**Kick-off memo: glass-handling robot**

Our customers still lift cut sheets off the line by hand and carry them to racks. We need a floor-mounted six-axis robot with a vacuum frame that takes the sheets from the line and stands them on racks placed around it. Plan for 200 a year.

**What it must do**
- Carry 50 kg at the tool flange, vacuum frame included, at a reach of 2,100 mm from the base's turning axis to the wrist centre.
- Handle sheets of up to 25 kg; the smallest is 1.5 x 0.6 m.
- Serve at least 300° around its base. Half a turn with full load at full reach may take 2.5 s.
- Stay where it is, with the glass still held, after an emergency stop or a power failure. A leaking cup or vacuum tube must not drop the sheet.
- Still know its position after a month with the control cabinet unplugged.
- Allow a worn wrist cable to be changed without opening a gearbox.

**Where it works**
- Beside cutting and washing lines, in glass grit and splashing water: IP54.
- The whole robot, with its floor mounting and vacuum frame, may weigh 750 kg, the limit of the hoists on site.

**What it must fit**
- A level concrete pad, 900 mm square.
- A separate control cabinet, which is not part of this project. It gives 400 V three-phase and up to 8 kW.
- Compressed air at 6 bar through a 10 mm tube.
- A tool flange to ISO 9409-1-100-6-M8, because customers also fit their own grippers.

The choice of processes and suppliers is open. Please show for each axis what the load asks and what the drive gives, and name the weak spots.

## Design

**What a sheet at full stretch asks**

1. **Links.** The reach is 165 mm from J1 forward to J2, 920 mm of lower arm, and √(990² + 225²) = 1,015 mm from elbow to wrist centre: 2,100 mm. The flange lies 180 mm further, so the payload alone loads J2 with 490 N x 2.115 m = 1,036 N m. With the arm's own weight I estimate 2,870 N m, still to be tested.

2. **A plain serial arm.** A parallel link could move J3's motor and reducer (39 kg) to the shoulder. That saves 39 x 9.81 x 0.92 = 352 N m, an eighth of J2's load, but adds a rod and its bearings. A balancer would save more, but needs room where the arm leans back. J2's drive is rated at 3,136 N m and, if the estimate holds, needs neither.

3. **A one-sided lower arm.** The reducers' main bearings take tilt, so the arm bolts to one face at each joint. A fork would need a second bearing at both and would close the side where the cables enter.

4. **Iron to the elbow, aluminium beyond.** Each kilogram at the wrist costs J2 19 N m. Base, turret and lower arm are ductile iron; elbow housing, forearm and tilt housing are A356. The lower arm's waist is a box of about 213 x 102 mm with 7 mm walls. J2's peak of 7,840 N m over a modulus of 0.2 million mm³ gives about 40 MPa.

**Torque, axis by axis**

| Axis | Needs, N m | Rated, N m | Load case |
|---|---|---|---|
| J1 | 1,600 | 1,960 | 590 kg m² to 125°/s in 0.8 s |
| J2 | 2,870 | 3,136 | stretched level |
| J3 | 970 | 1,568 | forearm level: 490 N x 1.17 m, and about 400 N m from its own weight |
| J4, J5 | 164 | 255, 230 | 490 N at the cups' lips, 0.335 m out |
| J6 | 49 | 130 | 25 kg sheet gripped 0.2 m off centre |

J2's motor gives 28.6 x 171 x 0.8 = 3,912 N m, so the reducer sets its rating. The motor gives that only up to 4,500 / 28.6 = 157 rad/s, half of J2's full speed. A stretched lift at full speed asks 6.6 kW of this 4.5 kW motor, so its torque curve and heating must be worked out before release; where they fall short, the controller must slow the lift.

5. **Tilt sizes J4.** Its main bearings allow 1,764 N m, and 3,528 in a stop. The loaded forearm asks 900 at rest. With J1, J2 and J3 ramping together in 0.8 s I estimate 1,690, and 3,030 on the J1 stop. A larger reducer would relieve this, but 10 kg more at the elbow costs J2 90 N m. I keep the reducer and forbid shorter ramps.

**Cables through joints that turn 340° and 360°**

6. **Hollow J1 and J4.** A harness outside the 222 mm radius drum would need 1.3 m of slack for J1. Instead both reducers are hollow, each driven through a spur stage by a motor beside the axis. Guard tubes of 57 and 40 mm bore keep the lines out of the grease. At J2 and J3 the conduit enters on the joint's axis, opposite the motor, so the joint only twists it.

7. **A harness in two halves.** Nine round couplings and an air union part it inside the arm's elbow boss. Every hole on the way passes the connector, so a wrist lead can be drawn out alone.

**A short wrist**

8. **Motors in the forearm.** A motor in line with J6 would add up to its 165 mm to the 180 mm between wrist centre and flange. The J5 and J6 motors lie across the forearm, 205 and 295 mm back, and drive by belts; a mitre pair turns the corner to J6.

**Stopping and holding**

9. **A pin that bends for J1.** A range of ±170° leaves 20°, or 84 mm of arc at 240 mm radius. Lug and pin take 64 mm of it, so no 50 mm buffer fits on either side. A soft 32 mm steel pin bends through 38° and takes 1,400 J (2,100 N m x 0.66 rad); it is then renewed. J2 and J3 have room for polyurethane buffers.

10. **A brake in every motor.** J2's holds 43 x 171 = 7,350 N m against 2,870, J3's 16 x 145 = 2,320 against 970. Those of J4 to J6 hold 399, 320 and 256 against 164, 164 and 49.

11. **Eight cups in two crossed circuits.** Four cups would do for force, but after a leak two would be left and the sheet could swing. With eight, each circuit has four cups spread over the frame, centred within 20 mm of the frame's middle along its length. Four cups at 0.8 bar pull 4 x 788 N = 3.15 kN; at a friction of 0.2 an upright sheet is held with 630 N against its 245 at rest. Latching suction valves keep the vacuum on through a stop, and check valves close if the air fails.

**Standing on the pad**

12. **A 750 mm floor plate.** It spreads six M16 anchors over 680 x 680 mm. J2's peak torque alone pulls 7,840 / 0.715 m / 2 = 5.5 kN on each of two. Whether the concrete holds them, 110 mm from the pad's edge, must be worked out once the buyer gives its grade and thickness.

13. **Two lithium cells** in the connector box keep the encoders' turn counts. A month at 1 mA takes 0.72 Ah; one ER26500 holds about 8.5.

**Making 200 a year**

- Large castings: sand cast, then milled. The quantity does not repay dies, and cores form gear cases and cable ways that a weldment would build from many seams. They ask for 1.5° of draft and 3 mm of stock.
- Gears: 16MnCr5, hobbed, case-hardened and ground.
- Flanges, tool adapter, hub, cross shaft, guard tubes and cup stems: turned.
- Plates, sheet covers, valve bracket and gaskets: laser-cut, some bent.
- Cup brackets and turret lug: milled.
- Conduit holders, lead clamps and cell case: sintered nylon.
- Vacuum frame: sawn 40 x 80 profile, so that cups can be moved.
- Bought: motors, four cycloidal and two strain-wave reducers, bearings, seals, belts, pulleys, mitre gears, swivel, ejector, cups and connectors.

**Putting it together**

1. Build the J1 reducer, guard tube and lug into the turret, and bolt it to the base.
2. Anchor the plate; set the pedestal on it.
3. Fit the J2 reducer, both main motors and the buffers; hoist the lower arm on.
4. Add the elbow housing with its reducers, then the J3 and J4 motors.
5. Build the wrist into the forearm on a bench and bolt it to J4.
6. Feed both looms, fit the wrist motors and belts, join the looms at the elbow and close the covers.
7. Fill with grease, bolt on the tool flange and its adapter, set the six zeros by pin gauge, and mount the vacuum frame.

In service the cells are changed through a hatch with the robot switched on. Whoever does it stands within the arm's reach, and someone else could release a stop button. So the robot is first stopped, since the contacts must not part under load; then the power plug beside the hatch is pulled and locked into a plug cover, which must come with the robot but isn't in the model yet. That parts all six motors and their brakes from the cabinet: the brakes hold, and the signal plug keeps the encoders fed.

**Check against the brief**

- 50 kg at 2,100 mm: reach met. Torque is within rating only by estimate, 2,870 of 3,136 N m, or 2,946 with the load at the cups' lips; to be worked out from weighed parts and tested.
- Sheets: met. The cups span 1,340 x 500 mm, and the frame, at about 22 kg, leaves 28 kg for glass.
- 300°: met, 340°.
- Half turn: 180 / 125 + 0.8 = 2.24 s by calculation; to be tested with load.
- Holding after a stop or a leak: brakes met; grip on wet glass to be tested, also in a stop from full speed and with the air off.
- Position after a month: met.
- Wrist cables: met.
- IP54: to be tested.
- 750 kg: the pieces add up to 656 kg, which leaves 94 for cables and grease; to be weighed.
- Pad: met for the floor plate, 75 mm free all round. With the plate centred, the sockets behind the base reach 21 mm past the pad's edge, clear of the floor.
- 400 V: met. 8 kW: open. It needs a limit in the controller, to be asked of the cabinet's maker and tested. At full speed J2 alone can ask 2,870 x 1.83 / 0.8 = 6.6 kW, and J3 lifting with it 970 x 2.09 / 0.8 = 2.5 kW more, 9.1 in all. The controller must add up what the six drives give and slow all axes together to hold it at 7.5 kW; brakes, encoders and tool take 0.2 kW more, 7.7 in all. Lifts at full stretch then run at 7.5 / 9.1 = 82 % of full speed at most. The half turn asks 1,600 x 2.18 / 0.8 = 4.4 kW and is not slowed.
- Air inlet and tool flange: met, with a 10 mm push-in fitting and six M8 on a 100 mm circle.

**Weak spots I accept**

- 50 kg of glass on top of the frame would put J2 about 6 % over its rating.
- J4's tilt margin is 4 % by estimate and depends on the ramps. Before release the tilt must be calculated from final masses, also for all brakes closing at once; if it passes a limit, J4 needs the larger reducer.
- At full speed forward, the elbow would reach the floor before J2's buffer has stopped it. So the controller must work out the heights of elbow and wrist from J2 and J3 together. This guard doesn't exist yet and has to be settled with the cabinet's maker before release. It must keep the elbow's axis 400 mm above the floor, which clears the housing by about 25 mm at any angle, and the wrist centre 350 mm, which clears cups that point straight down by 15 mm. On the way down it may allow only the speed from which the brakes alone stop the arm at these heights; the braking distances are to be measured with full load. A frame tilted on edge hangs lower, and the cell's limits must keep it off the floor. An earlier front buffer would not do it, since J3 alone can put the wrist on the floor from a level lower arm.
- With this frame on, J5 must stop short of 108° down, where the sensor's plug would meet the forearm.
- The turret's deck, the arm's shoulder boss and the forearm's near cheek may hold small voids; the first castings are X-rayed.
- Still missing: the reducers' true bolt patterns. The model has only estimates; the size, circle, count and depth of the threads, and the dowels, must be taken from the drawings of the six units bought before any part that bolts to them is drilled.

design.py (build123d, millimetres) builds the pieces and their assembly, and ends with product, the parts list, where each made piece names the folder of its shop programs. Its other words: bodies: what moves as one, the first standing still; joins: how the copies of a body hold; joints: a tree, each at 0 in the pose drawn; stops: copies that meet at the end of a range; couples: gears, screws, belts and cables; springs: their two ends; cables: drawn only; order: each copy with the way it comes from, and how far; show: about six seconds of the product at work; stands: false if it is held, hung or bolted down; mounted: what a wall, door or bench holds; yearly: how many are made in a year; spec: the ratings, loads, sizes and flows of such a product; drives: what moves each axis; tools: tool points with their payload. Part 1 of 6:

FILE: design.py
"""Six-axis glass-handling robot, 50 kg, 2,100 mm reach, with an eight-cup vacuum frame."""

import functools
import math
from bisect import bisect
from itertools import accumulate
from typing import NamedTuple

from build123d import *


# ---------------------------------------------------------------- axes
SHOULDER_OFFSET = 165  # J1 to J2, forward
SHOULDER_HEIGHT = 680  # floor to J2
ARM_LENGTH = 920  # J2 to J3
ELBOW_OFFSET = 225  # J3 to J4
FOREARM_LENGTH = 990  # J3 to the wrist centre, along J4
FLANGE_REACH = 180  # wrist centre to the tool flange
SWING, LEAN, DIP, TILT, ROLL = -2, 26.5, 3.5, 12, -2.5
J2_RANGE, J3_RANGE = (-120, 90), (-80, 85)  # the arm back from upright; the forearm up from square to the arm
STOP_MARGIN = 1.5  # degrees from the end of a range to its buffer

# ---------------------------------------------------------------- shop standards
DRAFT = 1.5
SLOPE = math.tan(math.radians(DRAFT))
STOCK = 3  # left on castings where they are machined
LEAD_IN = 0.8
EDGE_BREAK = 0.5  # on cut edges that a hand meets
PILOT_PLAY = 0.04  # off the diameter of a spigot; its seat is cut to H7 and gauged
DOWELLED_PLAY = 0.12  # where a dowel helps to locate it
GRIP = 0.012  # k5, under the inner ring of a ball bearing; its outer ring slides in an H7 seat
FOAM, SPACER = 3, 2  # foam gaskets, and the spacers to which their screws squeeze them
SPACER_D = {4: 7, 5: 10, 6: 10}
WASHER, LOCK_WASHER, EARTH_LUG, EARTH_BARREL = 1.6, 0.8, 0.8, (3.5, 10)  # thick: a plain washer, a serrated one as fitted, a ring lug; its barrel off the rim, and high
TOOLING_D = 8  # holes by which a casting is screwed to its fixture
DRILL_POINT, TWIST_POINT = 140, 118  # carbide and high-speed steel
PITCH = {3: 0.5, 4: 0.7, 5: 0.8, 6: 1, 8: 1.25, 10: 1.5, 12: 1.75, 16: 2}
TAP_DRILL = {3: 2.5, 4: 3.3, 5: 4.2, 6: 5, 8: 6.8, 10: 8.5, 12: 10.2, 16: 14}
PLUGS = {10: (1, 8), 12: (1.5, 10)}  # DIN 906 taper plugs: pitch, length
SEAT_CUTTER, SEAT_STOCK = 20, 4  # the end mill that cuts a flat with its side, and what it takes off a buffer's seat
CLEARANCE = {3: 3.4, 4: 4.5, 5: 5.5, 6: 6.6, 8: 9, 10: 11, 12: 13.5, 16: 17.5}
COUNTERBORE = {3: 6.5, 4: 8, 5: 10, 6: 11, 8: 15, 10: 18, 12: 20, 16: 26}
CLINCH = {4: (5.4, 7.9), 5: (6.4, 8.7)}  # self-clinching nuts: shank, head
CAP_HEAD = {3: (5.5, 2.5), 4: (7, 3), 5: (8.5, 4), 6: (10, 5), 8: (13, 6), 10: (16, 8), 12: (18, 10), 16: (24, 14)}  # ISO 4762: head, key


def polar(r, degrees, about=(0, 0)):
    return (about[0] + r * math.cos(math.radians(degrees)), about[1] + r * math.sin(math.radians(degrees)))


def bolt_circle(pcd, count, start=0.0, about=(0, 0)):
    return [polar(pcd / 2, start + 360 * k / count, about) for k in range(count)]


def grid(us, vs):
    return [(u, v) for u in us for v in vs]


def both_sides(half):
    """A closed outline from its half with v >= 0."""
    return [*half, *((u, -v, *r) for u, v, *r in reversed(half) if v)]


def oblong(width, height, corner=0.0, about=(0, 0)):
    return [(about[0] + a * width / 2, about[1] + b * height / 2, corner) for a, b in ((1, -1), (1, 1), (-1, 1), (-1, -1))]


class Servo(NamedTuple):
    """An AC servo motor with brake and absolute encoder."""

    frame: float
    length: float
    spigot: float
    pcd: float
    screw: int
    flange: float
    shaft: float
    shaft_length: float
    key: tuple  # width, depth of the hub's keyway
    shaft_tap: int
    plugs: tuple  # diameters: power, encoder
    grams: int


MAIN_MOTOR = Servo(180, 340, 114.3, 200, 12, 18, 35, 65, (10, 3.3), 8, (32, 24), 23000)
ELBOW_MOTOR = Servo(130, 290, 110, 145, 8, 13, 22, 55, (6, 2.8), 6, (32, 24), 12500)
ROLL_MOTOR = Servo(100, 165, 95, 115, 8, 11, 19, 35, (6, 2.8), 5, (16, 16), 4600)
WRIST_MOTOR = Servo(80, 165, 70, 90, 5, 8, 19, 32, (6, 2.8), 5, (16, 16), 3600)
SHAFT_SHOULDER, SPIGOT_HEIGHT, SOCKET_HEIGHT = 8, 3, 0.4  # the last in diameters of the plug
SPIGOT_SEAL = 2.4  # room for a 3 mm O-ring under the spigots of J1 and J4


class Cycloidal(NamedTuple):
    """A two-stage cycloidal reducer; depths count from its output face."""

    outside: float
    pilot: float
    nose: float
    carrier: float
    length: float
    nose_at: float
    flange_at: tuple
    case_bolts: tuple  # size, circle, count, first angle
    output_bolts: tuple  # size, circle, count, thread depth
    dowel: int
    hollow: float  # the bore for a guard tube
    sun: float
    ratio: float
    grams: int


J1_REDUCER = Cycloidal(368, 310, 316, 260, 116, 12, (60, 90), (12, 340, 12, 10), (16, 195, 9, 30), 10, 65, 100, 34.86, 55600)
J2_REDUCER = Cycloidal(325, 284, 280, 244, 123, 17, (29, 57), (12, 304, 16, 0), (16, 190, 12, 30), 10, 0, 28, 171, 44300)
J3_REDUCER = Cycloidal(280, 240, 238, 204, 104, 16, (27, 52), (10, 260, 16, 0), (12, 160, 12, 23), 10, 0, 24, 145, 26400)
# J4's main bearings carry the forearm. They allow 1,764 N m of tilt, and 3,528 in a stop. Full load asks 900 at rest, so with glass on the cups the
# controller takes J1, J2 and J3 to full speed in no less than 0.8 s: all three together then ask 1,690, and a run onto the J1 stop 3,030.
J4_REDUCER = Cycloidal(222, 176, 182, 147, 76, 10, (16, 34), (8, 206, 8, 22.5), (10, 118, 9, 19), 8, 48, 62, 32.54, 14600)
GREASE_WAYS, GREASE_WAY_D, PORT_O_RING = {J1_REDUCER: 280, J4_REDUCER: 80}, 6, (9, 2)  # a passage through the output plate, at this angle on the bolt circle


class StrainWave(NamedTuple):
    """A strain-wave unit with a crossed roller bearing and an input shaft; depths count from its output face."""

    outside: float
    pilot: float
    output: float
    flange_at: tuple
    length: float
    neck_to: float
    shaft: tuple  # diameter, shoulder, end, key width, keyway depth
    case_bolts: tuple
    output_bolts: tuple
    dowels: int
    ratio: int
    grams: int


J5_REDUCER = StrainWave(160, 127, 96, (52, 66), 66, 66, (19, 68, 92, 6, 2.8), (6, 144, 12, 15), (8, 56, 8, 16), 2, 100, 5600)
J6_REDUCER = StrainWave(138, 113, 80, (26, 40), 66, 114, (12, 120.5, 141, 4, 1.8), (5, 125, 12, 15), (8, 46, 6, 16), 1, 80, 3900)


class SpurStage(NamedTuple):
    """Pinion and centre gear ahead of a hollow reducer."""

    module: float
    pinion: int
    wheel: int
    width: float
    sun_end: float  # from the reducer's output face to the wheel
    sun_flange: float
    spigot: float
    bolts: tuple  # size, circle, count
    bearing: tuple  # bore, outside, width
    bearing_at: float  # from the wheel's mounting face
    pinion_length: float
    sleeve: float

    @property
    def centres(self):
        return self.module * (self.pinion + self.wheel) / 2


J1_STAGE = SpurStage(2.5, 26, 102, 22, 123, 130, 82, (6, 114, 6), (90, 115, 13), 27, 120, 54)
J4_STAGE = SpurStage(1.5, 29, 89, 14, 118, 90, 56, (4, 78, 6), (60, 78, 10), 24, 41, 34)
BACKLASH = 0.04  # modules, off each wheel's teeth

# ---------------------------------------------------------------- floor plate and base (z from the base's underside)
PLATE_SIZE, PLATE_THICK, PLATE_SHIFT = 750, 20, -30
ANCHORS, ANCHOR_LENGTH = grid((-340, 0, 340), (-340, 340)), 75  # the anchors go 125 deeper, into the floor
FOOT_HEIGHT = 40
FOOT_OUTLINE = both_sides([(290, 232, 70), (10, 286, 800), (-254, 258, 70), (-254, 128, 22), (-215, 108)])
FOOT_POCKET = both_sides([(279, 222, 59), (10, 275, 790), (-243, 248, 59), (-243, 100)])
FOOT_EYES = [(x, side * y) for x, y in ((-216, 214), (228, 206)) for side in (1, -1)]
FOOT_BOLTS = [(x, side * y) for x, y in ((-218, 168), (-172, 228), (180, 212), (236, 160)) for side in (1, -1)]
DRUM_R, DRUM_TOP, COLLAR_R, COLLAR_TOP, BASE_WALL = 222, 225, 202, 287, 10
FRONT_PAD, FRONT_PAD_TOP = (130, 224, 22, (-170, 0)), 152
TUNNEL_END, TUNNEL_WIDTH, TUNNEL_TOP = 318, 200, 182
TUNNEL_BORE = (136, 140, 20)
J1_SEAT, J1_SEAT_DEPTH, J1_SHELF, J1_THROAT = 200, 6, 175, 130
ZERO_RIB, ZERO_RIB_TOP = (30, 20, 4, (-211, 0)), 212
# The J1 stop is a soft steel pin that the turret's lug bends over, to be renewed after an overrun. It yields at 2,100 N m, 62 mm under
# the lug, so the 1,400 J of the stretched and loaded arm bend it by 38 degrees, with 35 kN on the lug.
STOP_PIN, STOP_PLAY, STOP_R, STOP_FLOOR = (32, 127), 0.2, 240, 144
STOP_BOSS, STOP_BOSS_LEVELS = (76, 80, 20, (STOP_R, 0)), (134, 186)
STOP_EAR, STOP_EAR_TOP, STOP_SCREW_LENGTH = (18, 30, 4, (STOP_R + 29, 0)), 205, 20  # for the pin's set screw, clear of the way it bends
TURRET_LUG, TURRET_LUG_FOOT, LUG_R = (46, 32, 45), (92, 20), 229
BOX_WIDTH, BOX_HEIGHT, BOX_DEPTH, BOX_MID = 420, 180, 78, 97
SHEET, BEND_R, BOX_RETURN, BEND_RELIEF = 2, 2, 24, 1

# ---------------------------------------------------------------- turret (z from the face on the J1 reducer)
DECK_LEVEL = 310
TURRET_PARTING = 62
DECK_UNDER, DECK_TOP, DECK_FLOOR, DECK_CEILING, DECK_WALL = 3, 76, 30, 59, 10
DECK_FRONT, DECK_NOSE = -212, (48, 112, 29)
DECK_PLAN = [(265, 110, 60), (200, 214, 40), (-88, 214, 190), (DECK_FRONT, 88, 190), (DECK_FRONT, -95, 60), (-118, -222, 30), (-5, -222, 20), (22, -208, 20), (150, -208, 20), (175, -222, 20), (255, -222, 18), (265, -100, 200)]
DECK_ROOM = [(254, 106, 50), (194, 203, 30), (-85, 203, 180), (-201, 84, 180), (-201, -91, 50), (-112, -195, 30), (246, -195, 14), (254, -100, 190)]
SHOULDER_AXIS = (-SHOULDER_OFFSET, SHOULDER_HEIGHT - DECK_LEVEL)
SHOULDER_FACE, J2_OUTPUT, J2_PAD = 80, 95, -112
SHOULDER_SKIN = [(207, SHOULDER_FACE, 6), (208, TURRET_PARTING), (206, 8, 14), (174, 6, 8), (172, -52, 12), (152, -54, 5), (151, -69, 8), (0, -69)]
J2_PAD_SIZE, J2_PAD_CORNER = 232, 52
SHOULDER_RECESS = 386
COLUMN, COLUMN_THICK = [(-190, 62), (-62, 62), (-62, 250), (-240, 250), (-190, 150, 120)], (112, 15)
GUSSET, GUSSET_THICK = [(-100, 62), (259, 62), (257, 176, 30), (90, 235, 150), (20, 400), (-100, 400)], (7, 8)
J1_MOTOR_ANGLE, J1_MOTOR_TURN = -25, -31  # where the motor stands, and how it is turned, so that its plugs come off past the shoulder
PEDESTAL_R, PEDESTAL_LIP_R, PEDESTAL_TOP, PEDESTAL_LIP = 102, 116, 160, 27
CENTRE_BOSS_R, CENTRE_BOSS_TOP = 72, 92
J1_SEAL, J2_SEAL, J3_SEAL, J4_SEAL = (65, 85, 10), (50, 72, 8), (35, 55, 8), (48, 62, 8)

# ---------------------------------------------------------------- harness
CONDUIT_D, CONDUIT_BORE, GLAND_LENGTH, GROMMET_WALL = 36, 31, 30, 1.5
# Screened torsion cables: 4 x 2.5, 4 x 1.5 and 4 x 0.75 mm2, each with a brake pair; three pairs for an encoder; 12 x 0.25 mm2 for the tool
MAIN_LEAD, ELBOW_LEAD, WRIST_LEAD, SIGNAL_LEAD, TOOL_LEAD, AIR_TUBE, CUP_TUBE, EARTH_WIRE, BACKUP_LEAD = 12, 10, 8, 6, 7, 8, 6, 4, 3
# What lies side by side in the conduit, and fills 59 % of it: diameter, and place where it is gripped
TRUNK = {"J3 power": (ELBOW_LEAD, 1, -7.5), "J3 encoder": (SIGNAL_LEAD, -6.5, -7.5), "J4 power": (WRIST_LEAD, 8.5, -2.5), "J4 encoder": (SIGNAL_LEAD, 3, 2),
         "J5 power": (WRIST_LEAD, 2.5, 8.5), "J5 encoder": (SIGNAL_LEAD, -9.5, -3), "J6 power": (WRIST_LEAD, -5, 7.5), "J6 encoder": (SIGNAL_LEAD, -9.5, 3),
         "tool signals": (TOOL_LEAD, 8, 4.5), "air": (AIR_TUBE, -3.5, 0), "earth": (EARTH_WIRE, 7.5, -8)}
WRIST_LANES = {"J5 power": (5.5, -1.5), "J5 encoder": (-5, 4.5), "J6 power": (-5.5, -2), "J6 encoder": (5, 4.5), "tool signals": (0, 2), "air": (0, -6)}  # the six that pass J4
# The trunk packs into 27 mm and the wrist's six lines into 21.3; rubber sleeves and linings shut on them at these sizes
TRUNK_GRIP, WRIST_GRIP, SLEEVE_LENGTH = 26, 20, 14
LOOM_REACH = 52  # of the wrist's lines off the wall at a clamp
SMALL_COUPLING, LARGE_COUPLING = (12, 15), (17, 21)  # the round connectors that part the harness at the elbow: thread, outside
CLAMP_SQUEEZE = 0.5

# ---------------------------------------------------------------- lower arm (x from J2 to J3, y to the rear, z outward from the inner face)
ARM_FACE = 85
ARM_PARTING, ARM_WALL = 38, 7
ARM_ROWS = [(20, -183, 165, 6, 176, 8), (150, -188, 112, 5, 172, 8), (300, -182, 70, 4, 154, 8), (480, -168, 48, 4, 130, 8), (650, -153, 60, 4, 106, 8), (790, -142, 92, 5, 86, 8), (905, -134, 120, 6, 76, 8)]
SHOULDER_BOSS, ELBOW_BOSS = (190, 190, 296, 36), (144, 90, 220, 25)  # radius, thickness, mouth, floor
ARM_PORTS, ARM_PORT_D = [(375, -55), (635, -28)], 54
ARM_LUG_R, ARM_LUG_ANGLE, LUG = 189, 197, (52, 48, 110)  # the cast lug that meets the J3 buffers: across, thick, high
ARM_FLANKS = [(155, -188, 180), (260, 80, -13.5)]  # where the J2 buffers meet the arm, forward and back: x, y, the flank's normal from +y
ARM_RIB = (16, 52)  # behind each of these places: thick, deep
# Solid polyurethane on a steel plate: along the joint's axis, across, high. Either size holds the arm's weight and the drive's peak torque.
# At full speed J2's take 950 J in 20 mm and J3's 270 J in 11 mm; after such a run the buffer is renewed and the reducers are inspected.
J2_BUFFER, J3_BUFFER = (96, 64, 50), (96, 48, 36)
J2_BUFFER_Y, J3_BUFFER_Y = 136, 23
CLIP_LEVELS, CLIP_SCREW, CLIP_REACH = (127, 91), 17, 24  # a loom clip behind each port: its seat, its screw off the port's middle and off the loom

# ---------------------------------------------------------------- elbow housing (origin on J3)
BARREL_R, BARREL_NEAR, BARREL_FAR, BARREL_WALL, ELBOW_WALL = 153, -128, 80, 9, 12
J3_OUTPUT, J3_PAD, J3_PAD_SIZE, J3_PAD_CORNER, J3_MOTOR_TURN = 92, -155, 168, 32, 38
J3_BULKHEAD = (-18, 10)  # face and thickness of the wall that keeps the grease at the reducer
J3_SEAL_BOSS = 3  # on the dry side of that wall, low enough for the wall to feed it
J4_R, J4_TAIL_R, J4_FRONT, J4_REAR, J4_OUTPUT, J4_WALL = 118, 93, -148, 10, -156, 24
J4_MOTOR_ANGLE = 165
LEDGE_TOP, LEDGE_END = 112, -203  # of the ledge behind the front buffer; the J4 reducer goes in over it
HOOD, HOOD_AT, HOOD_WALL, HOOD_FOOT = (96, 116, 110), 18, 5, 6

# ---------------------------------------------------------------- forearm and wrist (origin at the wrist centre)
ROOT_X, ROOT_THICK, ROOT_R, ROOT_PILOT, ROOT_MOUTH, ROOT_PCD = 814, 20, 103, 160, 142, 186
CHEEK_IN, CHEEK_OUT, FOREARM_WALL = 76, 104, 6
WRIST_OUTLINE = both_sides([(486, 0, 56), (340, 96, 170), (-101, 101, 97)])
CROTCH = both_sides([(128, 0, 200), (174, 150), (-150, 150)])
TUBE_ROWS = [(290, -88, 88, -90, 90, 5), (400, -89, 89, -92, 92, 3.4), (500, -88, 88, -90, 90, 2.3), (600, -88, 88, -88, 88, 2), (ROOT_X - 10, -92, 92, -92, 92, 2)]
FLUTE_R, FLUTE_AT, FLUTE_LENGTH = 13, 97, 230
J5_MOTOR_X, J6_MOTOR_X = 205, 295  # belts 560-5M and 740-5M
J5_OUTPUT, J6_OUTPUT = 44, -158
COVER_NOSES, COVER_HEIGHT, COVER_WALL = {-1: 60, 1: 96}, 45, 4.5  # near and far side
COVER_NOSE_EASE = {-1: 2, 1: 5}  # off the radius of the nose's corners
COVER_SHELL, COVER_SPINE, COVER_DOME, COVER_DOME_AT = 32, 84, 114, 335  # the shell's height; a raised spine over the belt, and the dome at its end
GASKET, GASKET_FITTED = 1.5, 1.2
COVER_STOCK, COVER_BOSS, COVER_RECESS = 2, 13, 0.8
COVER_SCREWS = {-1: [*grid((70,), (-54, 54)), *grid((225,), (-71, 71)), (408, 0)], 1: [*grid((105,), (-74, 74)), *grid((300,), (-68, 68)), (408, 0), *grid((-62.5,), (-62.5, 62.5))]}
TILT_R, TILT_HALF, NOSE_R, NOSE_END = 92, 73, 72, -118
HUB_FACE, HUB_PILOT, HUB_FLANGE = 66, 76, 98
CHEEK_BEARING, CHEEK_BEARING_AT = (65, 100, 18), 84  # 6013
SHAFT_BEARING, SHAFT_BEARINGS_AT = (20, 42, 12), (42, 80)  # 6004
SHAFT_SEAL = (25, 47, 7)
MITRE_MODULE, MITRE_TEETH, MITRE_BACK, MITRE_BORE = 2, 20, 37, 12
MITRE_SHIM = 0.5  # behind each gear, picked to set the mesh
PULLEY_TEETH, BELT_PITCH, BELT_WIDTH, PULLEY_AT, PULLEY_LENGTH, PULLEY_RIM = 30, 5, 15, 112, 24.5, 54  # HTD 5M
PULLEY_R = PULLEY_TEETH * BELT_PITCH / (2 * math.pi) - 0.57
MOTOR_PLATE, MOTOR_PLATE_SCREWS = (138, 92, 6), grid((-56, 56), (-30, 30))

# ---------------------------------------------------------------- tool (origin on the flange's face, -x toward the glass)
ISO_PCD, ISO_RECESS, ISO_OUTSIDE = 100, 63, 125  # ISO 9409-1-100-6-M8
FLANGE_THICK, FLANGE_HUB = 14, 90
ADAPTER_D, ADAPTER_THICK, ADAPTER_PCD = 184, 18, 160
SWIVEL, SWIVEL_SPLIT, SWIVEL_FLANGE = (127, 168, 40), 146, 14  # bore, outside, length; the diameter on which its stator runs
FRAME_RISE = 28  # the rails' middle above the J6 axis
CENTRE_PLATE = (360, 320, 8)
RAIL_LENGTH, RAIL_AT, RAIL_WIDE, RAIL_DEEP, SLOT_PITCH = 1280, 120, 80, 40, 40
SLOT = [(4.1, 0), (4.1, 4.3), (6.2, 4.3), (6.2, 2), (10.2, 2), (10.2, 7.6), (5.4, 12.4)]  # half of an 8 mm slot: across, depth
JOINING_PLATE = (76, 76, 6)
BRACKET_WIDE, BRACKET_THICK, BRACKET_SPAN, BRACKET_PITCH, STEM_AT = 60, 15, (-36, 92), 35, 70
CUP_STATIONS = [(side * y, rail, way) for y, rail, way in ((610, 1, 1), (610, -1, -1), (200, 1, -1), (135, -1, -1)) for side in (-1, 1)]  # y, upper or lower rail, bracket up or down
CUP_D, CUP_HEIGHT, STEM_D, STEM_COLLAR, STEM_TRAVEL, BUSH_END = 120, 32, 12, (34, 40), 15, -40
COLLAR_D, COLLAR_FLATS, CUP_FLATS, CUP_SEAL = 22, 19, 22, (12.7, 19, 1.5)  # spanner flats on stem and cup, and the bonded seal between them
SPRING_WIRE, SPRING_OUTSIDE, SPRING_COILS, SPRING_SEAT = 1.6, 19, 5, 4
VALVE_BRACKET = (150, 128, 59, 4)  # width, drop, foot, thickness
EJECTOR, SENSOR = (124, 56, 46), (84, 26, 44)


# ================================================================ sketches and features
def trace(corners):
    """Round a closed outline, as (end point, centre of the arc or None, counter-clockwise). A corner (u, v, r) is rounded by r, or chamfered by -r."""
    path = []
    for before, corner, after in zip([corners[-1], *corners], corners, [*corners[1:], corners[0]]):
        here, r = Vector(*corner[:2]), corner[2] if len(corner) > 2 else 0
        back, on = (Vector(*before[:2]) - here).normalized(), (Vector(*after[:2]) - here).normalized()
        half = math.radians(back.get_angle(on)) / 2
        run = r / math.tan(half) if r > 0 else -r
        path.append((here + back * run, None, False))
        if r:
            centre = here + (back + on).normalized() * (r / math.sin(half)) if r > 0 else None
            path.append((here + on * run, centre, on.cross(back).Z > 0))
    return [step for last, step in zip([path[-1], *path], path) if (step[0] - last[0]).length > 1e-6]


def face_of(path):
    edges = []
    for (start, _, _), (end, centre, _) in zip([path[-1], *path], path):
        if centre is None:
            edges.append(Edge.make_line(start, end))
        else:
            edges.append(Edge.make_three_point_arc(start, centre + ((start + end) / 2 - centre).normalized() * (start - centre).length, end))
    face = Face(Wire(edges))
    return face if face.normal_at().Z > 0 else -face


def sketch(corners, on=Plane.XY):
    return on * face_of(trace(corners))


def turn(profile, on=Plane.XY, mode=Mode.ADD):
    """Revolves a profile of (radius, height) about the plane's normal."""
    revolve(sketch(profile, Plane(on.origin, on.x_dir, -on.y_dir)), Axis(on.origin, on.z_dir), mode=mode)


class Turned(NamedTuple):
    """A turned shape: its outside and its bore as corners (radius, z), both from the low end to the high end."""

    outside: list
    inside: list

    @property
    def profile(self):
        return [*self.outside, *reversed(self.inside or [(0, self.outside[0][1]), (0, self.outside[-1][1])])]


def ring(inner, outer, z0, z1, edge=0.0):
    """The profile of a ring, from its diameters."""
    return [(inner / 2, z0), (outer / 2, z0, -edge), (outer / 2, z1, -edge), (inner / 2, z1)]


def bore(steps, on=Plane.XY):
    """Cuts a stepped bore down from the plane: (diameter, depth) of each step, or (diameter, depth, True) for a seat with a lead-in."""
    profile, top = [(0, 0)], 0
    for d, depth, *seat in steps:
        profile += [(d / 2 + LEAD_IN, top), (d / 2, top - LEAD_IN)] if seat else [(d / 2, top)]
        profile.append((d / 2, -depth))
        top = -depth
    turn([*profile, (0, top)], on, Mode.SUBTRACT)


def facing(way, level, about=(0, 0)):
    """The plane of a face that looks along "+X" to "-Z", at that coordinate."""
    sign, (a, b) = 1 if way[0] == "+" else -1, about
    origin, across, normal = {"X": ((level, a, b), (0, 1, 0), (sign, 0, 0)), "Y": ((a, level, b), (1, 0, 0), (0, sign, 0)), "Z": ((a, b, level), (1, 0, 0), (0, 0, sign))}[way[1]]
    return Plane(origin, across, normal)


def radial(face, r, degrees, level=0.0):
    """The plane that looks outward at radius r from a face's normal, so far above the face."""
    return Plane(face.location * Rot(0, 0, degrees) * Pos(r, 0, level) * Rot(0, 90, 0))


class Holes(NamedTuple):
    """Like holes in one face. kind: tapped, tapped through, clear, counterbored, countersunk, drilled or reamed; sunk: depth of a counterbore; fine: a fine thread's pitch."""

    kind: str
    size: float
    depth: float
    face: Plane
    spots: list
    sunk: float = 0
    angle: float = DRILL_POINT
    fine: float = 0

    @property
    def pitch(self):
        return self.fine or PITCH[self.size]

    @property
    def drill(self):
        if self.fine:
            return self.size - self.fine
        return {"tapped": TAP_DRILL, "tapped through": TAP_DRILL, "drilled": {}, "reamed": {}}.get(self.kind, CLEARANCE).get(self.size, self.size)

    @property
    def full_depth(self):
        """How deep the drill cuts its full diameter."""
        return self.depth + (3 * self.pitch if self.kind == "tapped" else 1.5 if self.kind == "reamed" else 0.5)

    @property
    def point(self):
        return self.drill / 2 / math.tan(math.radians(self.angle / 2))

    @property
    def seats(self):
        """Where a screw's head bears."""
        return [self.face.location * Pos(*spot, -self.sunk) for spot in self.spots]

    def profile(self):
        r, m, end = self.drill / 2, self.size, self.full_depth
        if self.kind == "tapped":
            wall = [(m / 2, 0), (m / 2, -self.depth), (r, -self.depth), (r, -end)]
        elif self.kind == "tapped through":
            wall = [(m / 2, 0), (m / 2, -end)]
        elif self.kind == "counterbored":
            wall = [(COUNTERBORE[m] / 2, 0), (COUNTERBORE[m] / 2, -self.sunk), (r, -self.sunk), (r, -end)]
        elif self.kind == "countersunk":
            wall = [(1.125 * m, 0), (r, r - 1.125 * m), (r, -end)]
        else:
            wall = [(r, 0), (r, -end)]
        return [(0, 0), *wall, (0, -end - self.point)]


def zero_hole(face):
    """Both links of a joint have one. At the joint's zero the two are parallel and take a two-pin gauge, by which the encoder is set."""
    return Holes("reamed", 6, 6, face, [(0, 0)], angle=TWIST_POINT)


def grease_port(face, depth, kind="tapped through", m=10):
    """For a taper plug, which tightens in the thread's mouth."""
    return Holes(kind, m, depth, face, [(0, 0)], fine=PLUGS[m][0])


def grease_way(d, depth, face):
    return Holes("drilled", d, depth, face, [(0, 0)], angle=TWIST_POINT)


def drill(*patterns):
    for holes in patterns:
        tool = Solid.revolve(sketch(holes.profile(), Plane.XZ), 360, Axis.Z)
        add([holes.face.location * Pos(*spot) * tool for spot in holes.spots], mode=Mode.SUBTRACT)


def edges_on(shape, plane):
    return [e for e in shape.edges() if all(abs(plane.to_local_coords(e @ t).Z) < 1e-4 for t in (0, 0.3, 0.7))]


def drafted(corners, on, up, down=0.0, edge=0.0):
    """A block that narrows by the draft to both sides of the plane, with its end edges rounded."""
    with BuildPart() as block:
        for reach in filter(None, (up, -down)):
            extrude(sketch(corners, on), abs(reach), dir=on.z_dir * math.copysign(1, reach), taper=DRAFT)
        if edge:
            fillet([e for reach in filter(None, (up, -down)) for e in edges_on(block.part, on.offset(reach))], edge)
    return block.part


class Flat(NamedTuple):
    """What the side of an end mill leaves: the cutter stands along the face's x, with its tip at x = tip, and runs from y = -half to half."""

    face: Plane
    tip: float
    half: float


def cut_flat(flat, height):
    across = Plane(flat.face.from_local_coords((flat.tip, 0, 0)), flat.face.y_dir, flat.face.x_dir)
    extrude(sketch(oblong(2 * flat.half + SEAT_CUTTER, SEAT_CUTTER, SEAT_CUTTER / 2, (0, SEAT_CUTTER / 2)), across), height, dir=across.z_dir, mode=Mode.SUBTRACT)


def involute(module, teeth, backlash):
    """Half the angle that a tooth takes up, as a function of the radius, and the base radius."""
    pitch, pressure = module * teeth / 2, math.radians(20)
    base = pitch * math.cos(pressure)
    unrolled = lambda a: math.tan(a) - a
    return lambda r: math.degrees((math.pi * module / 2 - backlash) / (2 * pitch) + unrolled(pressure) - unrolled(math.acos(min(base / r, 1)))), base


def gear_outline(module, teeth, backlash):
    """Involute teeth, the first on +X."""
    half, base = involute(module, teeth, backlash)
    tip, root, step = module * (teeth / 2 + 1), module * (teeth / 2 - 1.25), 360 / teeth
    low = max(base, root + 0.08 * module)
    flank, edges = (low, (low + tip) / 2, tip), []
    for a in (k * step for k in range(teeth)):
        edges += [Edge.make_three_point_arc(*(polar(r, a - half(r)) for r in flank)), Edge.make_three_point_arc(*(polar(tip, a + s * half(tip)) for s in (-1, 0, 1))),
                  Edge.make_three_point_arc(*(polar(r, a + half(r)) for r in reversed(flank))), Edge.make_three_point_arc(polar(low, a + half(low)), polar(root, a + step / 2), polar(low, a + step - half(low)))]
    return Face(Wire(edges))


# ---------------------------------------------------------------- lofted bodies
def section(x, y0, y1, z0, z1, n, mid, slope):
    """The outline across X at x: y0 to y1 wide at height mid, z0 to z1 high. n: 2 an ellipse, 6 nearly square. Both halves lean in from mid by slope."""
    y, half, edges = (y0 + y1) / 2, (y1 - y0) / 2, []
    for high in (z1 - mid, z0 - mid):
        lean = max(slope * abs(high), 3.5)
        turns = [k * math.pi / 400 for k in range(401)]
        rise = [abs(math.sin(t)) ** (2 / n) if 0 < k < 400 else 0 for k, t in enumerate(turns)]
        fine = [Vector(x, y + (half - lean * r) * math.copysign(abs(math.cos(t)) ** (2 / n), math.cos(t)), mid + high * r) for t, r in zip(turns, rise)]
        run = [0, *accumulate((b - a).length for a, b in zip(fine, fine[1:]))]
        spots = [(bisect(run, s := run[-1] * k / 16) - 1, s) for k in range(1, 16)]
        points = [fine[0], *(fine[i] + (fine[i + 1] - fine[i]) * ((s - run[i]) / (run[i + 1] - run[i])) for i, s in spots), fine[-1]]
        ways = [Vector(0, -lean, way * high).normalized() * (run[-1] / 16) for way in (1, -1)]
        edges.append(Edge.make_spline(points, ways, parameters=list(range(17)), scale=False))
    return Wire(edges)


def even(rows, count=14):
    """Rows at even steps, on curves that pass through the given ones and never overshoot them."""
    steps = [b[0] - a[0] for a, b in zip(rows, rows[1:])]
    rates = [[(v - u) / h for u, v in zip(a, b)] for a, b, h in zip(rows, rows[1:], steps)]
    slopes = [rates[0], *([2 * p * q / (p + q) if p * q > 0 else 0 for p, q in zip(a, b)] for a, b in zip(rates, rates[1:])), rates[-1]]
    out = []
    for i in range(count):
        s, k = i * sum(steps) / (count - 1), 0
        while k < len(steps) - 1 and s > steps[k]:
            s, k = s - steps[k], k + 1
        t, h = s / steps[k], steps[k]
        out.append([(1 + 2 * t) * (1 - t) ** 2 * a + t * (1 - t) ** 2 * h * p + t * t * (3 - 2 * t) * b + t * t * (t - 1) * h * q for a, b, p, q in zip(rows[k], rows[k + 1], slopes[k], slopes[k + 1])])
    return out


def body(rows, mid, wall=0.0, at=Plane.XY):
    """A smooth solid along X through rows (x, y0, y1, z0, z1, n), parted at z = mid; with wall, the room inside it."""
    return Solid.make_loft([at * section(x, y0 + wall, y1 - wall, z0 + wall, z1 - wall, n, mid, SLOPE) for x, y0, y1, z0, z1, n in even(rows)])


# ================================================================ standard parts
@functools.cache
def make_cap_screw(m, length):
    head, key = CAP_HEAD[m]
    with BuildPart() as screw:
        turn([(0, -length), (m / 2, -length, -0.08 * m), (m / 2, 0), (head / 2, 0), (head / 2, m, -0.09 * m), (0, m)])
        with BuildSketch(Plane.XY.offset(m)):
            RegularPolygon(key / 2, 6, major_radius=False)
        extrude(amount=-0.55 * m, mode=Mode.SUBTRACT)
    return screw.part


@functools.cache
def make_countersunk_screw(m, length):
    with BuildPart() as screw:
        turn([(0, -length), (m / 2, -length, -0.08 * m), (m / 2, -0.62 * m), (1.12 * m, 0), (0, 0)])
        with BuildSketch():
            RegularPolygon(0.31 * m, 6, major_radius=False)
        extrude(amount=-0.45 * m, mode=Mode.SUBTRACT)
    return screw.part


@functools.cache
def make_set_screw(m, length):
    with BuildPart() as screw:
        turn([(0, -length), (m / 2, -length, -0.1 * m), (m / 2, 0), (0, 0)])
        with BuildSketch():
            RegularPolygon(m / 4, 6, major_radius=False)
        extrude(amount=-0.4 * length, mode=Mode.SUBTRACT)
    return screw.part


PLUG_PROUD, PLUG_TAPER = 2.5, 1 / 16


@functools.cache
def make_taper_plug(m):
    """DIN 906; its gauge plane is z = 0."""
    tip = PLUG_PROUD - PLUGS[m][1]
    with BuildPart() as plug:
        turn([(0, tip), ((m + PLUG_TAPER * tip) / 2, tip, -0.5), ((m + PLUG_TAPER * PLUG_PROUD) / 2, PLUG_PROUD), (0, PLUG_PROUD)])
        with BuildSketch(Plane.XY.offset(PLUG_PROUD)):
            RegularPolygon(m / 4, 6, major_radius=False)
        extrude(amount=-4, mode=Mode.SUBTRACT)
    return plug.part


@functools.cache
def make_nut(m, flats, height):
    with BuildPart() as nut:
        with BuildSketch():
            RegularPolygon(flats / 2, 6, major_radius=False)
        extrude(amount=height)
        turn([(m / 2, 0), (flats / 2, 0), (0.6 * flats, 0.06 * flats), (0.6 * flats, height - 0.06 * flats), (flats / 2, height), (m / 2, height)], mode=Mode.INTERSECT)
    return nut.part


@functools.cache
def make_lock_nut(m, flats, height):
    with BuildPart() as nut:
        add(make_nut(m, flats, height))
        turn([(m / 2, height), (flats / 2 - 0.5, height), (flats / 2 - 0.5, height + 0.3 * m, 1.1), (m / 2, height + 0.3 * m)])
    return nut.part


@functools.cache
def make_ring(inner, outer, height, start=0.0, edge=0.0):
    """Washers, dowels, studs, cells and spacers."""
    with BuildPart() as piece:
        turn(ring(inner, outer, start, start + height, edge))
    return piece.part


DIAMOND_LAND, DIAMOND_WAIST = 0.3, 0.8  # in diameters
DIAMOND_GRIP, DIAMOND_PLAY = 0.03, 0.02  # s7 on the shank and f7 over the lands, both in H7 holes


@functools.cache
def make_diamond_pin(d, length):
    """A round shank under z = 0. The head bears on two lands and is relieved along x, toward the pilot or round dowel that it is paired with."""
    land, waist = DIAMOND_LAND * d / 2, DIAMOND_WAIST * d / 2
    shank, head, edge = (d + DIAMOND_GRIP) / 2, (d - DIAMOND_PLAY) / 2, d / 10
    tip = math.sqrt(head * head - land * land)
    with BuildPart() as pin:
        turn([(0, -length / 2), (shank, -length / 2, -edge), (shank, 0), (head, 0), (head, length / 2, -edge), (0, length / 2)])
        for side in (-1, 1):
            extrude(sketch(both_sides([(side * waist, 0), (side * land, tip), (side * land, d), (side * d, d)])), length / 2, mode=Mode.SUBTRACT)
    return pin.part


@functools.cache
def make_clinch_nut(m):
    shank, head = (d / 2 for d in CLINCH[m])
    with BuildPart() as nut:
        turn([(m / 2, -0.9), (shank, -0.9), (shank, 0), (head, 0), (head, 2), (m / 2, 2)])
    return nut.part


@functools.cache
def make_bearing_ring(size, outer):
    # The row of balls is drawn as a rib on the inner ring
    inside, outside, width = size
    part, rib, (low, high) = inside / 2 + 0.16 * (outside - inside), 0.15 * (outside - inside), (0.3 * width, 0.7 * width)
    with BuildPart() as race:
        if outer:
            turn(ring(2 * part + 0.1, outside, 0, width, 0.5))
            turn(ring(0, 2 * (part + rib) + 0.1, low - 0.05, high + 0.05), mode=Mode.SUBTRACT)
        else:
            turn([(inside / 2, 0, -0.5), (part, 0), (part, low), (part + rib, low), (part + rib, high), (part, high), (part, width), (inside / 2, width, -0.5)])
    return race.part


@functools.cache
def make_lip_seal(size):
    shaft, outside, width = size
    r, big, mid = shaft / 2, outside / 2 + 0.15, (shaft + outside) / 4
    with BuildPart() as seal:
        turn([(r + 0.5, 0), (big, 0, -0.4), (big, width, -0.4), (big - 1.8, width), (big - 1.8, 2), (min(mid, r + 3), 2), (r + 2.5, width - 1.5), (r + 0.6, width - 1.5), (r - 0.25, width - 2.7), (r + 0.5, width - 4.5)])
    return seal.part


@functools.cache
def make_o_ring(inside, cord):
    with BuildPart() as seal:
        Torus((inside + cord) / 2, cord / 2)
    return seal.part


@functools.cache
def make_circlip(inner, outer, thick):
    with BuildPart() as clip:
        turn(ring(inner, outer, 0, thick))
        Box(outer, 0.12 * outer, 4 * thick, align=(Align.MIN, Align.CENTER, Align.CENTER), mode=Mode.SUBTRACT)
    return clip.part


@functools.cache
def make_key(width, length):
    """DIN 6885 A, square, lying along z with its back on x = 0."""
    with BuildPart() as key:
        with BuildSketch(Plane.YZ):
            SlotOverall(length, width - 0.02, rotation=90)
        extrude(amount=width)
    return key.part


@functools.cache
def make_plug(d):
    """An angled, keyed motor plug: its coupling nut stands on z = 0 and the cable leaves toward -x."""
    with BuildPart() as plug:
        turn([(0, 0), (d / 2, 0), (d / 2, 0.5 * d, -0.04 * d), (0.42 * d, 0.5 * d), (0.42 * d, 1.4 * d, 0.3 * d), (0, 1.4 * d)])
        turn([(0, 0), (0.33 * d, 0), (0.33 * d, 0.65 * d), (0.38 * d, 0.65 * d), (0.38 * d, d, -0.06 * d), (0, d)], facing("-X", 0, (0, 0.95 * d)))
        bore([(0.75 * d, SOCKET_HEIGHT * d)], facing("-Z", 0))
    return plug.part


@functools.cache
def make_grommet(d, hole, neck, flange):
    """A rubber bush for a cable, slit to go round it; its neck points to -z."""
    r = hole / 2 + 0.1
    with BuildPart() as grommet:
        turn([(d / 2 + 0.1, -neck), (r, -neck, -0.6), *([(r, 0), (r + flange, 0)] if flange else []), (r + flange, 2, 0.8), (d / 2 + 0.1, 2)])
    return grommet.part


@functools.cache
def make_gland(thread, neck):
    """A swivel fitting whose two halves close round the conduit: its thread points to -z."""
    # The halves are drawn as one
    with BuildPart() as gland:
        turn([(CONDUIT_D / 2 + 0.5, 8), (CONDUIT_BORE / 2, 8), (CONDUIT_BORE / 2, -neck), (thread / 2, -neck, -0.8), (thread / 2, 0), (thread / 2 + 4, 0), (thread / 2 + 4, 8, -1), (thread / 2 + 2, 8), (thread / 2 + 2, GLAND_LENGTH, 3), (CONDUIT_D / 2 + 0.5, GLAND_LENGTH)])
    return gland.part


@functools.cache
def make_loom_sleeve():
    """Slit to go round the trunk, and squeezed onto it by a fitting or a holder."""
    return make_ring(TRUNK_GRIP, CONDUIT_BORE + 0.2, SLEEVE_LENGTH, edge=0.5)


def passage(coupling):
    """The hole that lets a lead through with its connector on."""
    return coupling[1] + 2


def coupling_of(line):
    return LARGE_COUPLING if line == "J3 power" else SMALL_COUPLING


COUPLING_REAR, COUPLING_NUT, COUPLING_THREAD, COUPLING_MOUTH, COUPLING_END = 18, 3, 14, 7, 48  # along z, from the back of the panel


@functools.cache
def make_coupling_socket(coupling):
    m, d = coupling
    with BuildPart() as socket:
        turn([(0, -COUPLING_REAR), (d / 2, -COUPLING_REAR, -1.5), (d / 2, 0), (m / 2, 0), (m / 2, COUPLING_THREAD, -0.5), (0, COUPLING_THREAD)])
    return socket.part


@functools.cache
def make_coupling_plug(coupling):
    m, d = coupling
    with BuildPart() as plug:
        turn([(0, COUPLING_MOUTH), (d / 2, COUPLING_MOUTH, -0.5), (d / 2, COUPLING_END / 2, -0.5), (d / 2 - 1, COUPLING_END / 2), (d / 2 - 1, COUPLING_END, -1.5), (0, COUPLING_END)])
        bore([(m, COUPLING_THREAD + 0.6 - COUPLING_MOUTH)], facing("-Z", COUPLING_MOUTH))
    return plug.part


BUFFER_SCREWS, BUFFER_PLATE = [(-30, 0), (30, 0)], 7


def buffer_holes(size):
    return Holes("counterbored", 8, size[2], facing("+Z", size[2]), BUFFER_SCREWS, size[2] - BUFFER_PLATE)


@functools.cache
def make_buffer(size):
    with BuildPart() as buffer:
        extrude(sketch(oblong(*size[:2], 8)), size[2])
        fillet(edges_on(buffer.part, Plane.XY.offset(size[2])), 5)
        drill(buffer_holes(size))
    return buffer.part


class Stop(NamedTuple):
    """A buffer, and the face that strikes it, as that stands at first touch: its z points at the buffer and its x along the joint's axis."""

    size: tuple
    struck: Location

    @property
    def seat(self):
        return Plane(self.struck * Pos(0, 0, self.size[2]) * Rot(180, 0, 0))

    @property
    def taps(self):
        return Holes("tapped", 8, 15, self.seat, BUFFER_SCREWS)

    @property
    def flat(self):
        return Flat(self.seat, -self.size[0] / 2 - 4, self.size[1] / 2 + 4)

    def outline(self, *corners):
        """Corners (across the seat, behind it, radius) as x and z of the casting."""
        return [(spot.X, spot.Z, *r) for u, w, *r in corners for spot in [self.seat.from_local_coords((0, u, -w))]]


@functools.cache
def make_earth_lug(m):
    """A ring lug with its barrel bent upright."""
    reach, height = m + EARTH_BARREL[0], EARTH_BARREL[1]
    with BuildPart() as lug:
        turn(ring(0, 2 * m, 0, EARTH_LUG))
        extrude(sketch(oblong(4, reach, 0, (0, reach / 2))), EARTH_LUG)
        turn([(0, 0), (2.8, 0), (2.8, height), (EARTH_WIRE / 2, height), (EARTH_WIRE / 2, 2), (0, 2)], facing("+Z", 0, (0, reach)))
        turn(ring(0, m + 0.3, 0, EARTH_LUG), mode=Mode.SUBTRACT)
    return lug.part


CLIP_HOLE, CLIP_EYE = Holes("clear", 6, 2, facing("+Z", 2), [(0, 0)]), facing("+X", 0, (CLIP_REACH, TRUNK_GRIP / 2 + 2.2))
LOOM_CLAMP_TAP, LOOM_CLAMP_EYE = Holes("tapped", 6, 14, facing("-Z", 0), [(0, 0)]), facing("+X", 0, (0, LOOM_REACH))


@functools.cache
def make_loom_clip():
    """A rubber-lined P-clip, drawn shut by its screw; the loom runs along x."""
    with BuildPart() as clip:
        extrude(sketch(oblong(15, CLIP_REACH + 7, 0, (0, (CLIP_REACH - 7) / 2))), CLIP_HOLE.depth)
        turn(ring(TRUNK_GRIP, TRUNK_GRIP + 4, -7.5, 7.5), CLIP_EYE)
        drill(CLIP_HOLE)
    return clip.part


@functools.cache
def make_loom_clamp():
    """A rubber-lined band clamp on a tapped pillar; the loom runs along x."""
    with BuildPart() as clamp:
        with BuildSketch():
            RegularPolygon(6.5, 6, major_radius=False)
        extrude(amount=LOOM_REACH - WRIST_GRIP / 2 - 0.5)
        turn(ring(WRIST_GRIP, WRIST_GRIP + 5, -9, 9), LOOM_CLAMP_EYE)
        turn(ring(0, 7, -10, 10, 0.5), facing("+Y", 0, (0, LOOM_REACH + WRIST_GRIP / 2 + 4.5)))
        drill(LOOM_CLAMP_TAP)
    return clamp.part


class Saddle(NamedTuple):
    """A clamp that presses leads onto a wall; they run along its y."""

    lanes: list  # place, diameter
    screws: Holes


def saddle(clamp):
    with BuildPart() as block:
        extrude(sketch(oblong(2 * clamp.screws.spots[1][0] + 13, 16, 4)), clamp.screws.depth)
        for x, d in clamp.lanes:
            top = d - CLAMP_SQUEEZE
            extrude(sketch([(x - d / 2, -1), (x + d / 2, -1), (x + d / 2, top, d / 2), (x - d / 2, top, d / 2)], Plane.XZ), 8, both=True, mode=Mode.SUBTRACT)
        drill(clamp.screws)
    return block.part


def make_spacer(m):
    return make_ring(m + 0.3, SPACER_D[m], SPACER)


def foam_outlines(outside, window, screws, *openings):
    """A foam gasket as its outside and its holes; a spacer lies in the hole of each screw."""
    return outside, [*(Pos(*spot) * Face(Wire.make_circle(SPACER_D[screws.size] / 2 + 0.1)) for spot in screws.spots), *openings, window]


def flat_gasket(outside, holes, thickness):
    with BuildPart() as gasket:
        with BuildSketch():
            add(outside)
            add(holes, mode=Mode.SUBTRACT)
        extrude(amount=thickness)
    return gasket.part


# ================================================================ servo motors: the flange's face is z = 0, the shaft points to -z, the sockets to +y
def motor_holes(motor):
    return Holes("clear", motor.screw, motor.flange, facing("+Z", motor.flange), bolt_circle(motor.pcd, 4, 45))


def motor_taps(motor, face, depth, turned=0.0):
    return Holes("tapped", motor.screw, depth, face, bolt_circle(motor.pcd, 4, 45 + turned))


def spigot_o_ring(motor):
    """Bore and cord."""
    return int(motor.spigot) - 6, 3


def shaft_tap(motor):
    return Holes("tapped", motor.shaft_tap, 2.5 * motor.shaft_tap, facing("-Z", -motor.shaft_length), [(0, 0)])


def motor_stations(motor):
    """Where the stator and the brake end."""
    return round(0.6 * motor.length), round(0.79 * motor.length)


def motor_sockets(motor):
    """The power socket on the brake and the encoder socket on the cap, with their x toward the motor's rear."""
    stator, brake = motor_stations(motor)
    across = 0.3 * motor.plugs[0] + 4
    return [Plane((x, y, z), (0, 0, 1), (0, 1, 0)) for x, y, z in ((-across, motor.frame / 2, (stator + brake) / 2), (across, motor.frame / 2, brake + motor.plugs[1] / 2 + 2))]


def motor_section(motor):
    """The square body, grooved at the corners for the flange screws."""
    with BuildSketch() as outline:
        add(sketch(oblong(motor.frame, motor.frame, -0.17 * motor.frame)))
        with Locations(*bolt_circle(motor.pcd, 4, 45)):
            Circle(CAP_HEAD[motor.screw][0] / 2 + 2.5, mode=Mode.SUBTRACT)
    return outline.sketch


def add_key(shaft, width, depth, z0, z1):
    """A parallel key that stands out of a shaft toward +x."""
    extrude(sketch(oblong(width - 0.04, z1 - z0, width / 2 - 0.1, (0, (z0 + z1) / 2)), Plane.YZ), shaft / 2 + depth - 0.3)


def cut_keyseat(width, length, middle, floor, shift=0):
    extrude(sketch(oblong(width, length + 0.2, width / 2, (0, middle + shift)), Plane.YZ.offset(floor)), width, mode=Mode.SUBTRACT)


def cut_keyway(shaft, width, depth, z0, z1):
    extrude(sketch(oblong(shaft / 2 + depth, width, 0, ((shaft / 2 + depth) / 2, 0)), Plane.XY.offset(z0)), z1 - z0, mode=Mode.SUBTRACT)


@functools.cache
def make_stator(motor):
    size, (end, _) = motor.frame, motor_stations(motor)
    with BuildPart() as stator:
        extrude(sketch(oblong(size, size, -0.06 * size)), motor.flange)
        extrude(motor_section(motor), end)
        turn(ring(0, motor.spigot - PILOT_PLAY, -SPIGOT_HEIGHT, 0, 0.5))
        with PolarLocations(size / 2, 4):
            with Locations(*((0, side * 0.17 * size, (end + motor.flange) / 2) for side in (-1, 1))):
                Box(0.03 * size, 0.025 * size, end - motor.flange - 0.16 * size, mode=Mode.SUBTRACT)
        turn([(0, -SPIGOT_HEIGHT), (motor.shaft / 2 + 3.1, -SPIGOT_HEIGHT), (motor.shaft / 2 + 3.1, 0.2 * size), (0.27 * size + 0.5, 0.2 * size), (0.27 * size + 0.5, end - 0.12 * size), (motor.shaft / 2 + 0.1, end - 0.12 * size), (motor.shaft / 2 + 0.1, end), (0, end)], mode=Mode.SUBTRACT)
        drill(motor_holes(motor))
    return stator.part

@functools.cache
def make_rotor(motor):
    size, (end, brake), r = motor.frame, motor_stations(motor), motor.shaft / 2
    disc = (end + brake) / 2
    with BuildPart() as rotor:
        turn([(0, -motor.shaft_length), (r - 0.01, -motor.shaft_length, -0.8), (r - 0.01, -SHAFT_SHOULDER), (r + 3, -SHAFT_SHOULDER), (r + 3, 0.2 * size + 1), (0.27 * size, 0.2 * size + 1), (0.27 * size, end - 0.12 * size - 1), (r, end - 0.12 * size - 1),
              (r, disc - 2), (0.33 * size, disc - 2), (0.33 * size, disc + 2), (r / 2, disc + 2), (r / 2, brake + 8), (0.2 * size, brake + 8), (0.2 * size, brake + 10), (0, brake + 10)])
        add_key(motor.shaft, *motor.key, -SHAFT_SHOULDER - 1 - round(0.66 * (motor.shaft_length - SHAFT_SHOULDER)), -SHAFT_SHOULDER - 1)
        drill(shaft_tap(motor))
    return rotor.part


def add_socket(on, d):
    turn([(0, -0.9 * d), (d / 2, -0.9 * d), (d / 2, 0), (0.375 * d, 0), (0.375 * d, SOCKET_HEIGHT * d - 0.6, -0.4), (0, SOCKET_HEIGHT * d - 0.6)], on)


@functools.cache
def make_brake(motor):
    size, (start, end) = motor.frame, motor_stations(motor)
    with BuildPart() as brake:
        extrude(Plane.XY.offset(start) * motor_section(motor), end - start)
        chamfer(edges_on(brake.part, Plane.XY.offset(start)), 0.008 * size)
        add_socket(motor_sockets(motor)[0], motor.plugs[0])
        disc = (start + end) / 2
        turn([(0, start), (motor.shaft / 2 + 1, start), (motor.shaft / 2 + 1, disc - 2.3), (0.34 * size, disc - 2.3), (0.34 * size, disc + 2.3), (motor.shaft / 4 + 1, disc + 2.3), (motor.shaft / 4 + 1, end), (0, end)], mode=Mode.SUBTRACT)
    return brake.part


@functools.cache
def make_encoder(motor):
    size, (_, start), end = motor.frame, motor_stations(motor), motor.length
    step = start + 0.62 * (end - start)
    with BuildPart() as cap:
        turn([(0, start), (0.495 * size, start), (0.485 * size, step, 0.1 * size), (0.355 * size, step + 1, 0.012 * size), (0.345 * size, end, 0.045 * size), (0.2 * size, end), (0.2 * size, end - 1), (0, end - 1)])
        add_socket(motor_sockets(motor)[1], motor.plugs[1])
        turn([(0, start), (0.22 * size, start), (0.22 * size, start + 11), (0, start + 11)], mode=Mode.SUBTRACT)
    return cap.part


# ================================================================ reducers: the output face is z = 0 and the body lies toward -z
def case_circle(unit):
    _, pcd, count, first = unit.case_bolts
    return bolt_circle(pcd, count, first)


def output_circle(unit):
    _, pcd, count, _ = unit.output_bolts
    return bolt_circle(pcd, count, 180 / count)


def dowel_spot(unit):
    return [(unit.output_bolts[1] / 2, 0)]


def grease_spot(unit):
    return [polar(unit.output_bolts[1] / 2, GREASE_WAYS[unit])]


def port_seat():
    """The recess for the O-ring where a grease way leaves a reducer."""
    inside, cord = PORT_O_RING
    return [(inside + 2 * cord, 0.75 * cord)]


def case_holes(unit, from_input=False):
    face = facing("-Z", -unit.flange_at[1]) if from_input else facing("+Z", -unit.flange_at[0])
    return Holes("clear", unit.case_bolts[0], unit.flange_at[1] - unit.flange_at[0], face, case_circle(unit))


def case_taps(unit, face, depth):
    return Holes("tapped", unit.case_bolts[0], depth, face, case_circle(unit))


def output_taps(unit):
    return Holes("tapped", unit.output_bolts[0], unit.output_bolts[3], Plane.XY, output_circle(unit))


def guard_circle(unit):
    return bolt_circle(unit.hollow + 22, 4, 45)


def guard_taps(unit):
    return Holes("tapped", 5, 10, Plane.XY, guard_circle(unit))


def cycloid_layout(unit):
    """Depths of the output plate, the hold plate and the case; the radius at which the cranks stand; the bearings' section."""
    long = unit.length
    return 0.36 * long, 0.72 * long, round(0.87 * long), (unit.carrier / 2 - 3 + unit.sun / 2) / 2, 0.04 * unit.carrier


def o_ring_of(unit):
    """Bore, cord and depth of the O-ring on the case's pilot."""
    return unit.pilot - 5, 3, unit.flange_at[1] + 5


@functools.cache
def make_cycloid_case(unit):
    _, _, end, _, _ = cycloid_layout(unit)
    (near, far), pilot, groove = unit.flange_at, (unit.pilot - PILOT_PLAY) / 2, o_ring_of(unit)
    with BuildPart() as case:
        turn([(unit.carrier / 2 + 0.5, -unit.nose_at), (unit.nose / 2, -unit.nose_at, -1), (unit.nose / 2, -near), (unit.outside / 2, -near, -1), (unit.outside / 2, -far, -0.5), (pilot, -far), (pilot, -end, -1), (unit.carrier / 2 + 0.5, -end)])
        turn(ring(groove[0], unit.pilot + 2, -groove[2] - 2, -groove[2] + 2), mode=Mode.SUBTRACT)
        drill(case_holes(unit))
    return case.part


def main_bearing_depths(unit):
    plate, hold, _, _, section = cycloid_layout(unit)
    return plate, hold + section


@functools.cache
def make_main_bearing(unit):
    section = cycloid_layout(unit)[4]
    return make_ring(unit.carrier - 2 * section + 0.1, unit.carrier + 1, section, edge=0.3)


@functools.cache
def make_cycloid_carrier(unit):
    plate, hold, end, cranks, section = cycloid_layout(unit)
    r, inner, centre = (unit.carrier - PILOT_PLAY) / 2, unit.carrier / 2 - section, unit.hollow / 2 + 0.02 * bool(unit.hollow)
    with BuildPart() as carrier:
        turn([(centre, 0), (r, 0, -LEAD_IN), (r, section + 0.1 - plate), (inner, section + 0.1 - plate), (inner, -plate), (centre, -plate)])
        turn([(unit.sun / 2 + 0.3, -hold), (inner, -hold), (inner, -hold - section - 0.1), (r, -hold - section - 0.1), (r, -end), (unit.sun / 2 + 0.3, -end)])
        with Locations((0, 0, -hold)), PolarLocations(cranks, 3, 60):
            Cylinder(0.075 * unit.carrier, hold - plate, align=(Align.CENTER, Align.CENTER, Align.MIN))
        with Locations((0, 0, -end)), PolarLocations(cranks, 3):
            Cylinder(0.04 * unit.carrier, end - plate + 3, align=(Align.CENTER, Align.CENTER, Align.MIN), mode=Mode.SUBTRACT)
        drill(output_taps(unit), Holes("reamed", unit.dowel, unit.dowel, Plane.XY, dowel_spot(unit)), *[guard_taps(unit)] * (unit is J1_REDUCER))
        if unit in GREASE_WAYS:
            drill(Holes("drilled", GREASE_WAY_D, plate, Plane.XY, grease_spot(unit)))
    return carrier.part


def disc_depths(unit):
    plate, hold, *_ = cycloid_layout(unit)
    return hold - 0.5, (hold + plate) / 2 - 0.5


@functools.cache
def make_cycloid_disc(unit):
    plate, hold, _, cranks, _ = cycloid_layout(unit)
    with BuildPart() as disc:
        with BuildSketch():
            Circle(unit.carrier / 2)
            with PolarLocations(0.507 * unit.carrier, 39):
                Circle(0.022 * unit.carrier, mode=Mode.SUBTRACT)
            with PolarLocations(cranks, 3, 60):
                Circle(0.082 * unit.carrier, mode=Mode.SUBTRACT)
            with PolarLocations(cranks, 3):
                Circle(0.04 * unit.carrier, mode=Mode.SUBTRACT)
            Circle(unit.sun / 2 + 1, mode=Mode.SUBTRACT)
        extrude(amount=(hold - plate) / 2 - 1)
    return disc.part


@functools.cache
def make_crank(unit):
    plate, _, end, cranks, _ = cycloid_layout(unit)
    wheel = cranks - unit.sun / 2 - 0.3
    with BuildPart() as crank:
        turn([(0, 3 - plate), (0.04 * unit.carrier, 3 - plate), (0.04 * unit.carrier, -end - 1), (wheel, -end - 1), (wheel, -unit.length), (0, -unit.length)])
    return crank.part


def input_gear_seat(motor, reach):
    """Where the input gear's screw bears; reach: from the reducer's output face to the motor's flange."""
    return Holes("clear", motor.shaft_tap, 8, facing("+Z", motor.shaft_length + 9 - reach), [(0, 0)])


@functools.cache
def make_input_gear(unit, motor, reach, sleeve):
    end, seat = cycloid_layout(unit)[2], input_gear_seat(motor, reach)
    mouth, bottom = SHAFT_SHOULDER - reach, motor.shaft_length + 1 - reach
    step = -unit.length - 2
    with BuildPart() as gear:
        turn([(motor.shaft / 2, mouth, -0.5), (sleeve / 2, mouth, -0.5), (sleeve / 2, step, -2), (unit.sun / 2, step), (unit.sun / 2, 4 - end, -1), (COUNTERBORE[motor.shaft_tap] / 2, 4 - end),
              (COUNTERBORE[motor.shaft_tap] / 2, bottom + 8), (seat.drill / 2, bottom + 8), (seat.drill / 2, bottom), (motor.shaft / 2, bottom)])
        cut_keyway(motor.shaft, *motor.key, mouth, bottom)
    return gear.part


def sun_taps(stage):
    size, pcd, count = stage.bolts
    return Holes("tapped through", size, 6, facing("-Z", -stage.sun_end), bolt_circle(pcd, count))


@functools.cache
def make_sun(unit, stage):
    """The hollow input gear, with a flange for the centre gear."""
    hold, face, inner = cycloid_layout(unit)[1], -stage.sun_end, unit.hollow / 2 + 1
    spigot = (stage.spigot - PILOT_PLAY) / 2
    with BuildPart() as sun:
        turn([(inner, -hold), (unit.sun / 2, -hold), (unit.sun / 2, face + 6), (stage.sun_flange / 2, face + 6), (stage.sun_flange / 2, face), (spigot, face), (spigot, face - 4, -0.5), (inner, face - 4)])
        drill(sun_taps(stage))
    return sun.part


@functools.cache
def make_circular_spline(unit):
    (near, far), pilot, out = unit.flange_at, (unit.pilot - PILOT_PLAY) / 2, unit.output / 2
    shaft = unit.shaft[0] / 2 + 3.1
    back = [(pilot, -far), (pilot, -unit.length, -1), (28, -unit.length), (28, -unit.neck_to, -2)] if unit.length > far else []
    with BuildPart() as case:
        turn([(out + 0.5, -8), (pilot, -8, -1), (pilot, -near), (unit.outside / 2, -near, -0.5), (unit.outside / 2, -far, -0.5), *back, (shaft, -unit.neck_to), (shaft, 8 - unit.length), (out + 0.5, 8 - unit.length),
              (out + 0.5, -22), (out + 8, -22), (out + 8, -12), (out + 0.5, -12)])
        if back:
            inside, _, depth = o_ring_of(unit)
            turn(ring(inside, unit.pilot + 2, -depth - 2, -depth + 2), mode=Mode.SUBTRACT)
        drill(case_holes(unit))
    return case.part


@functools.cache
def make_crossed_roller(unit):
    return make_ring(unit.output - 8, unit.output + 16, 10, -22, 0.3)


def wave_dowels(unit, face=Plane.XY, depth=7):
    return Holes("reamed", 6, depth, face, bolt_circle(unit.output_bolts[1], unit.dowels))
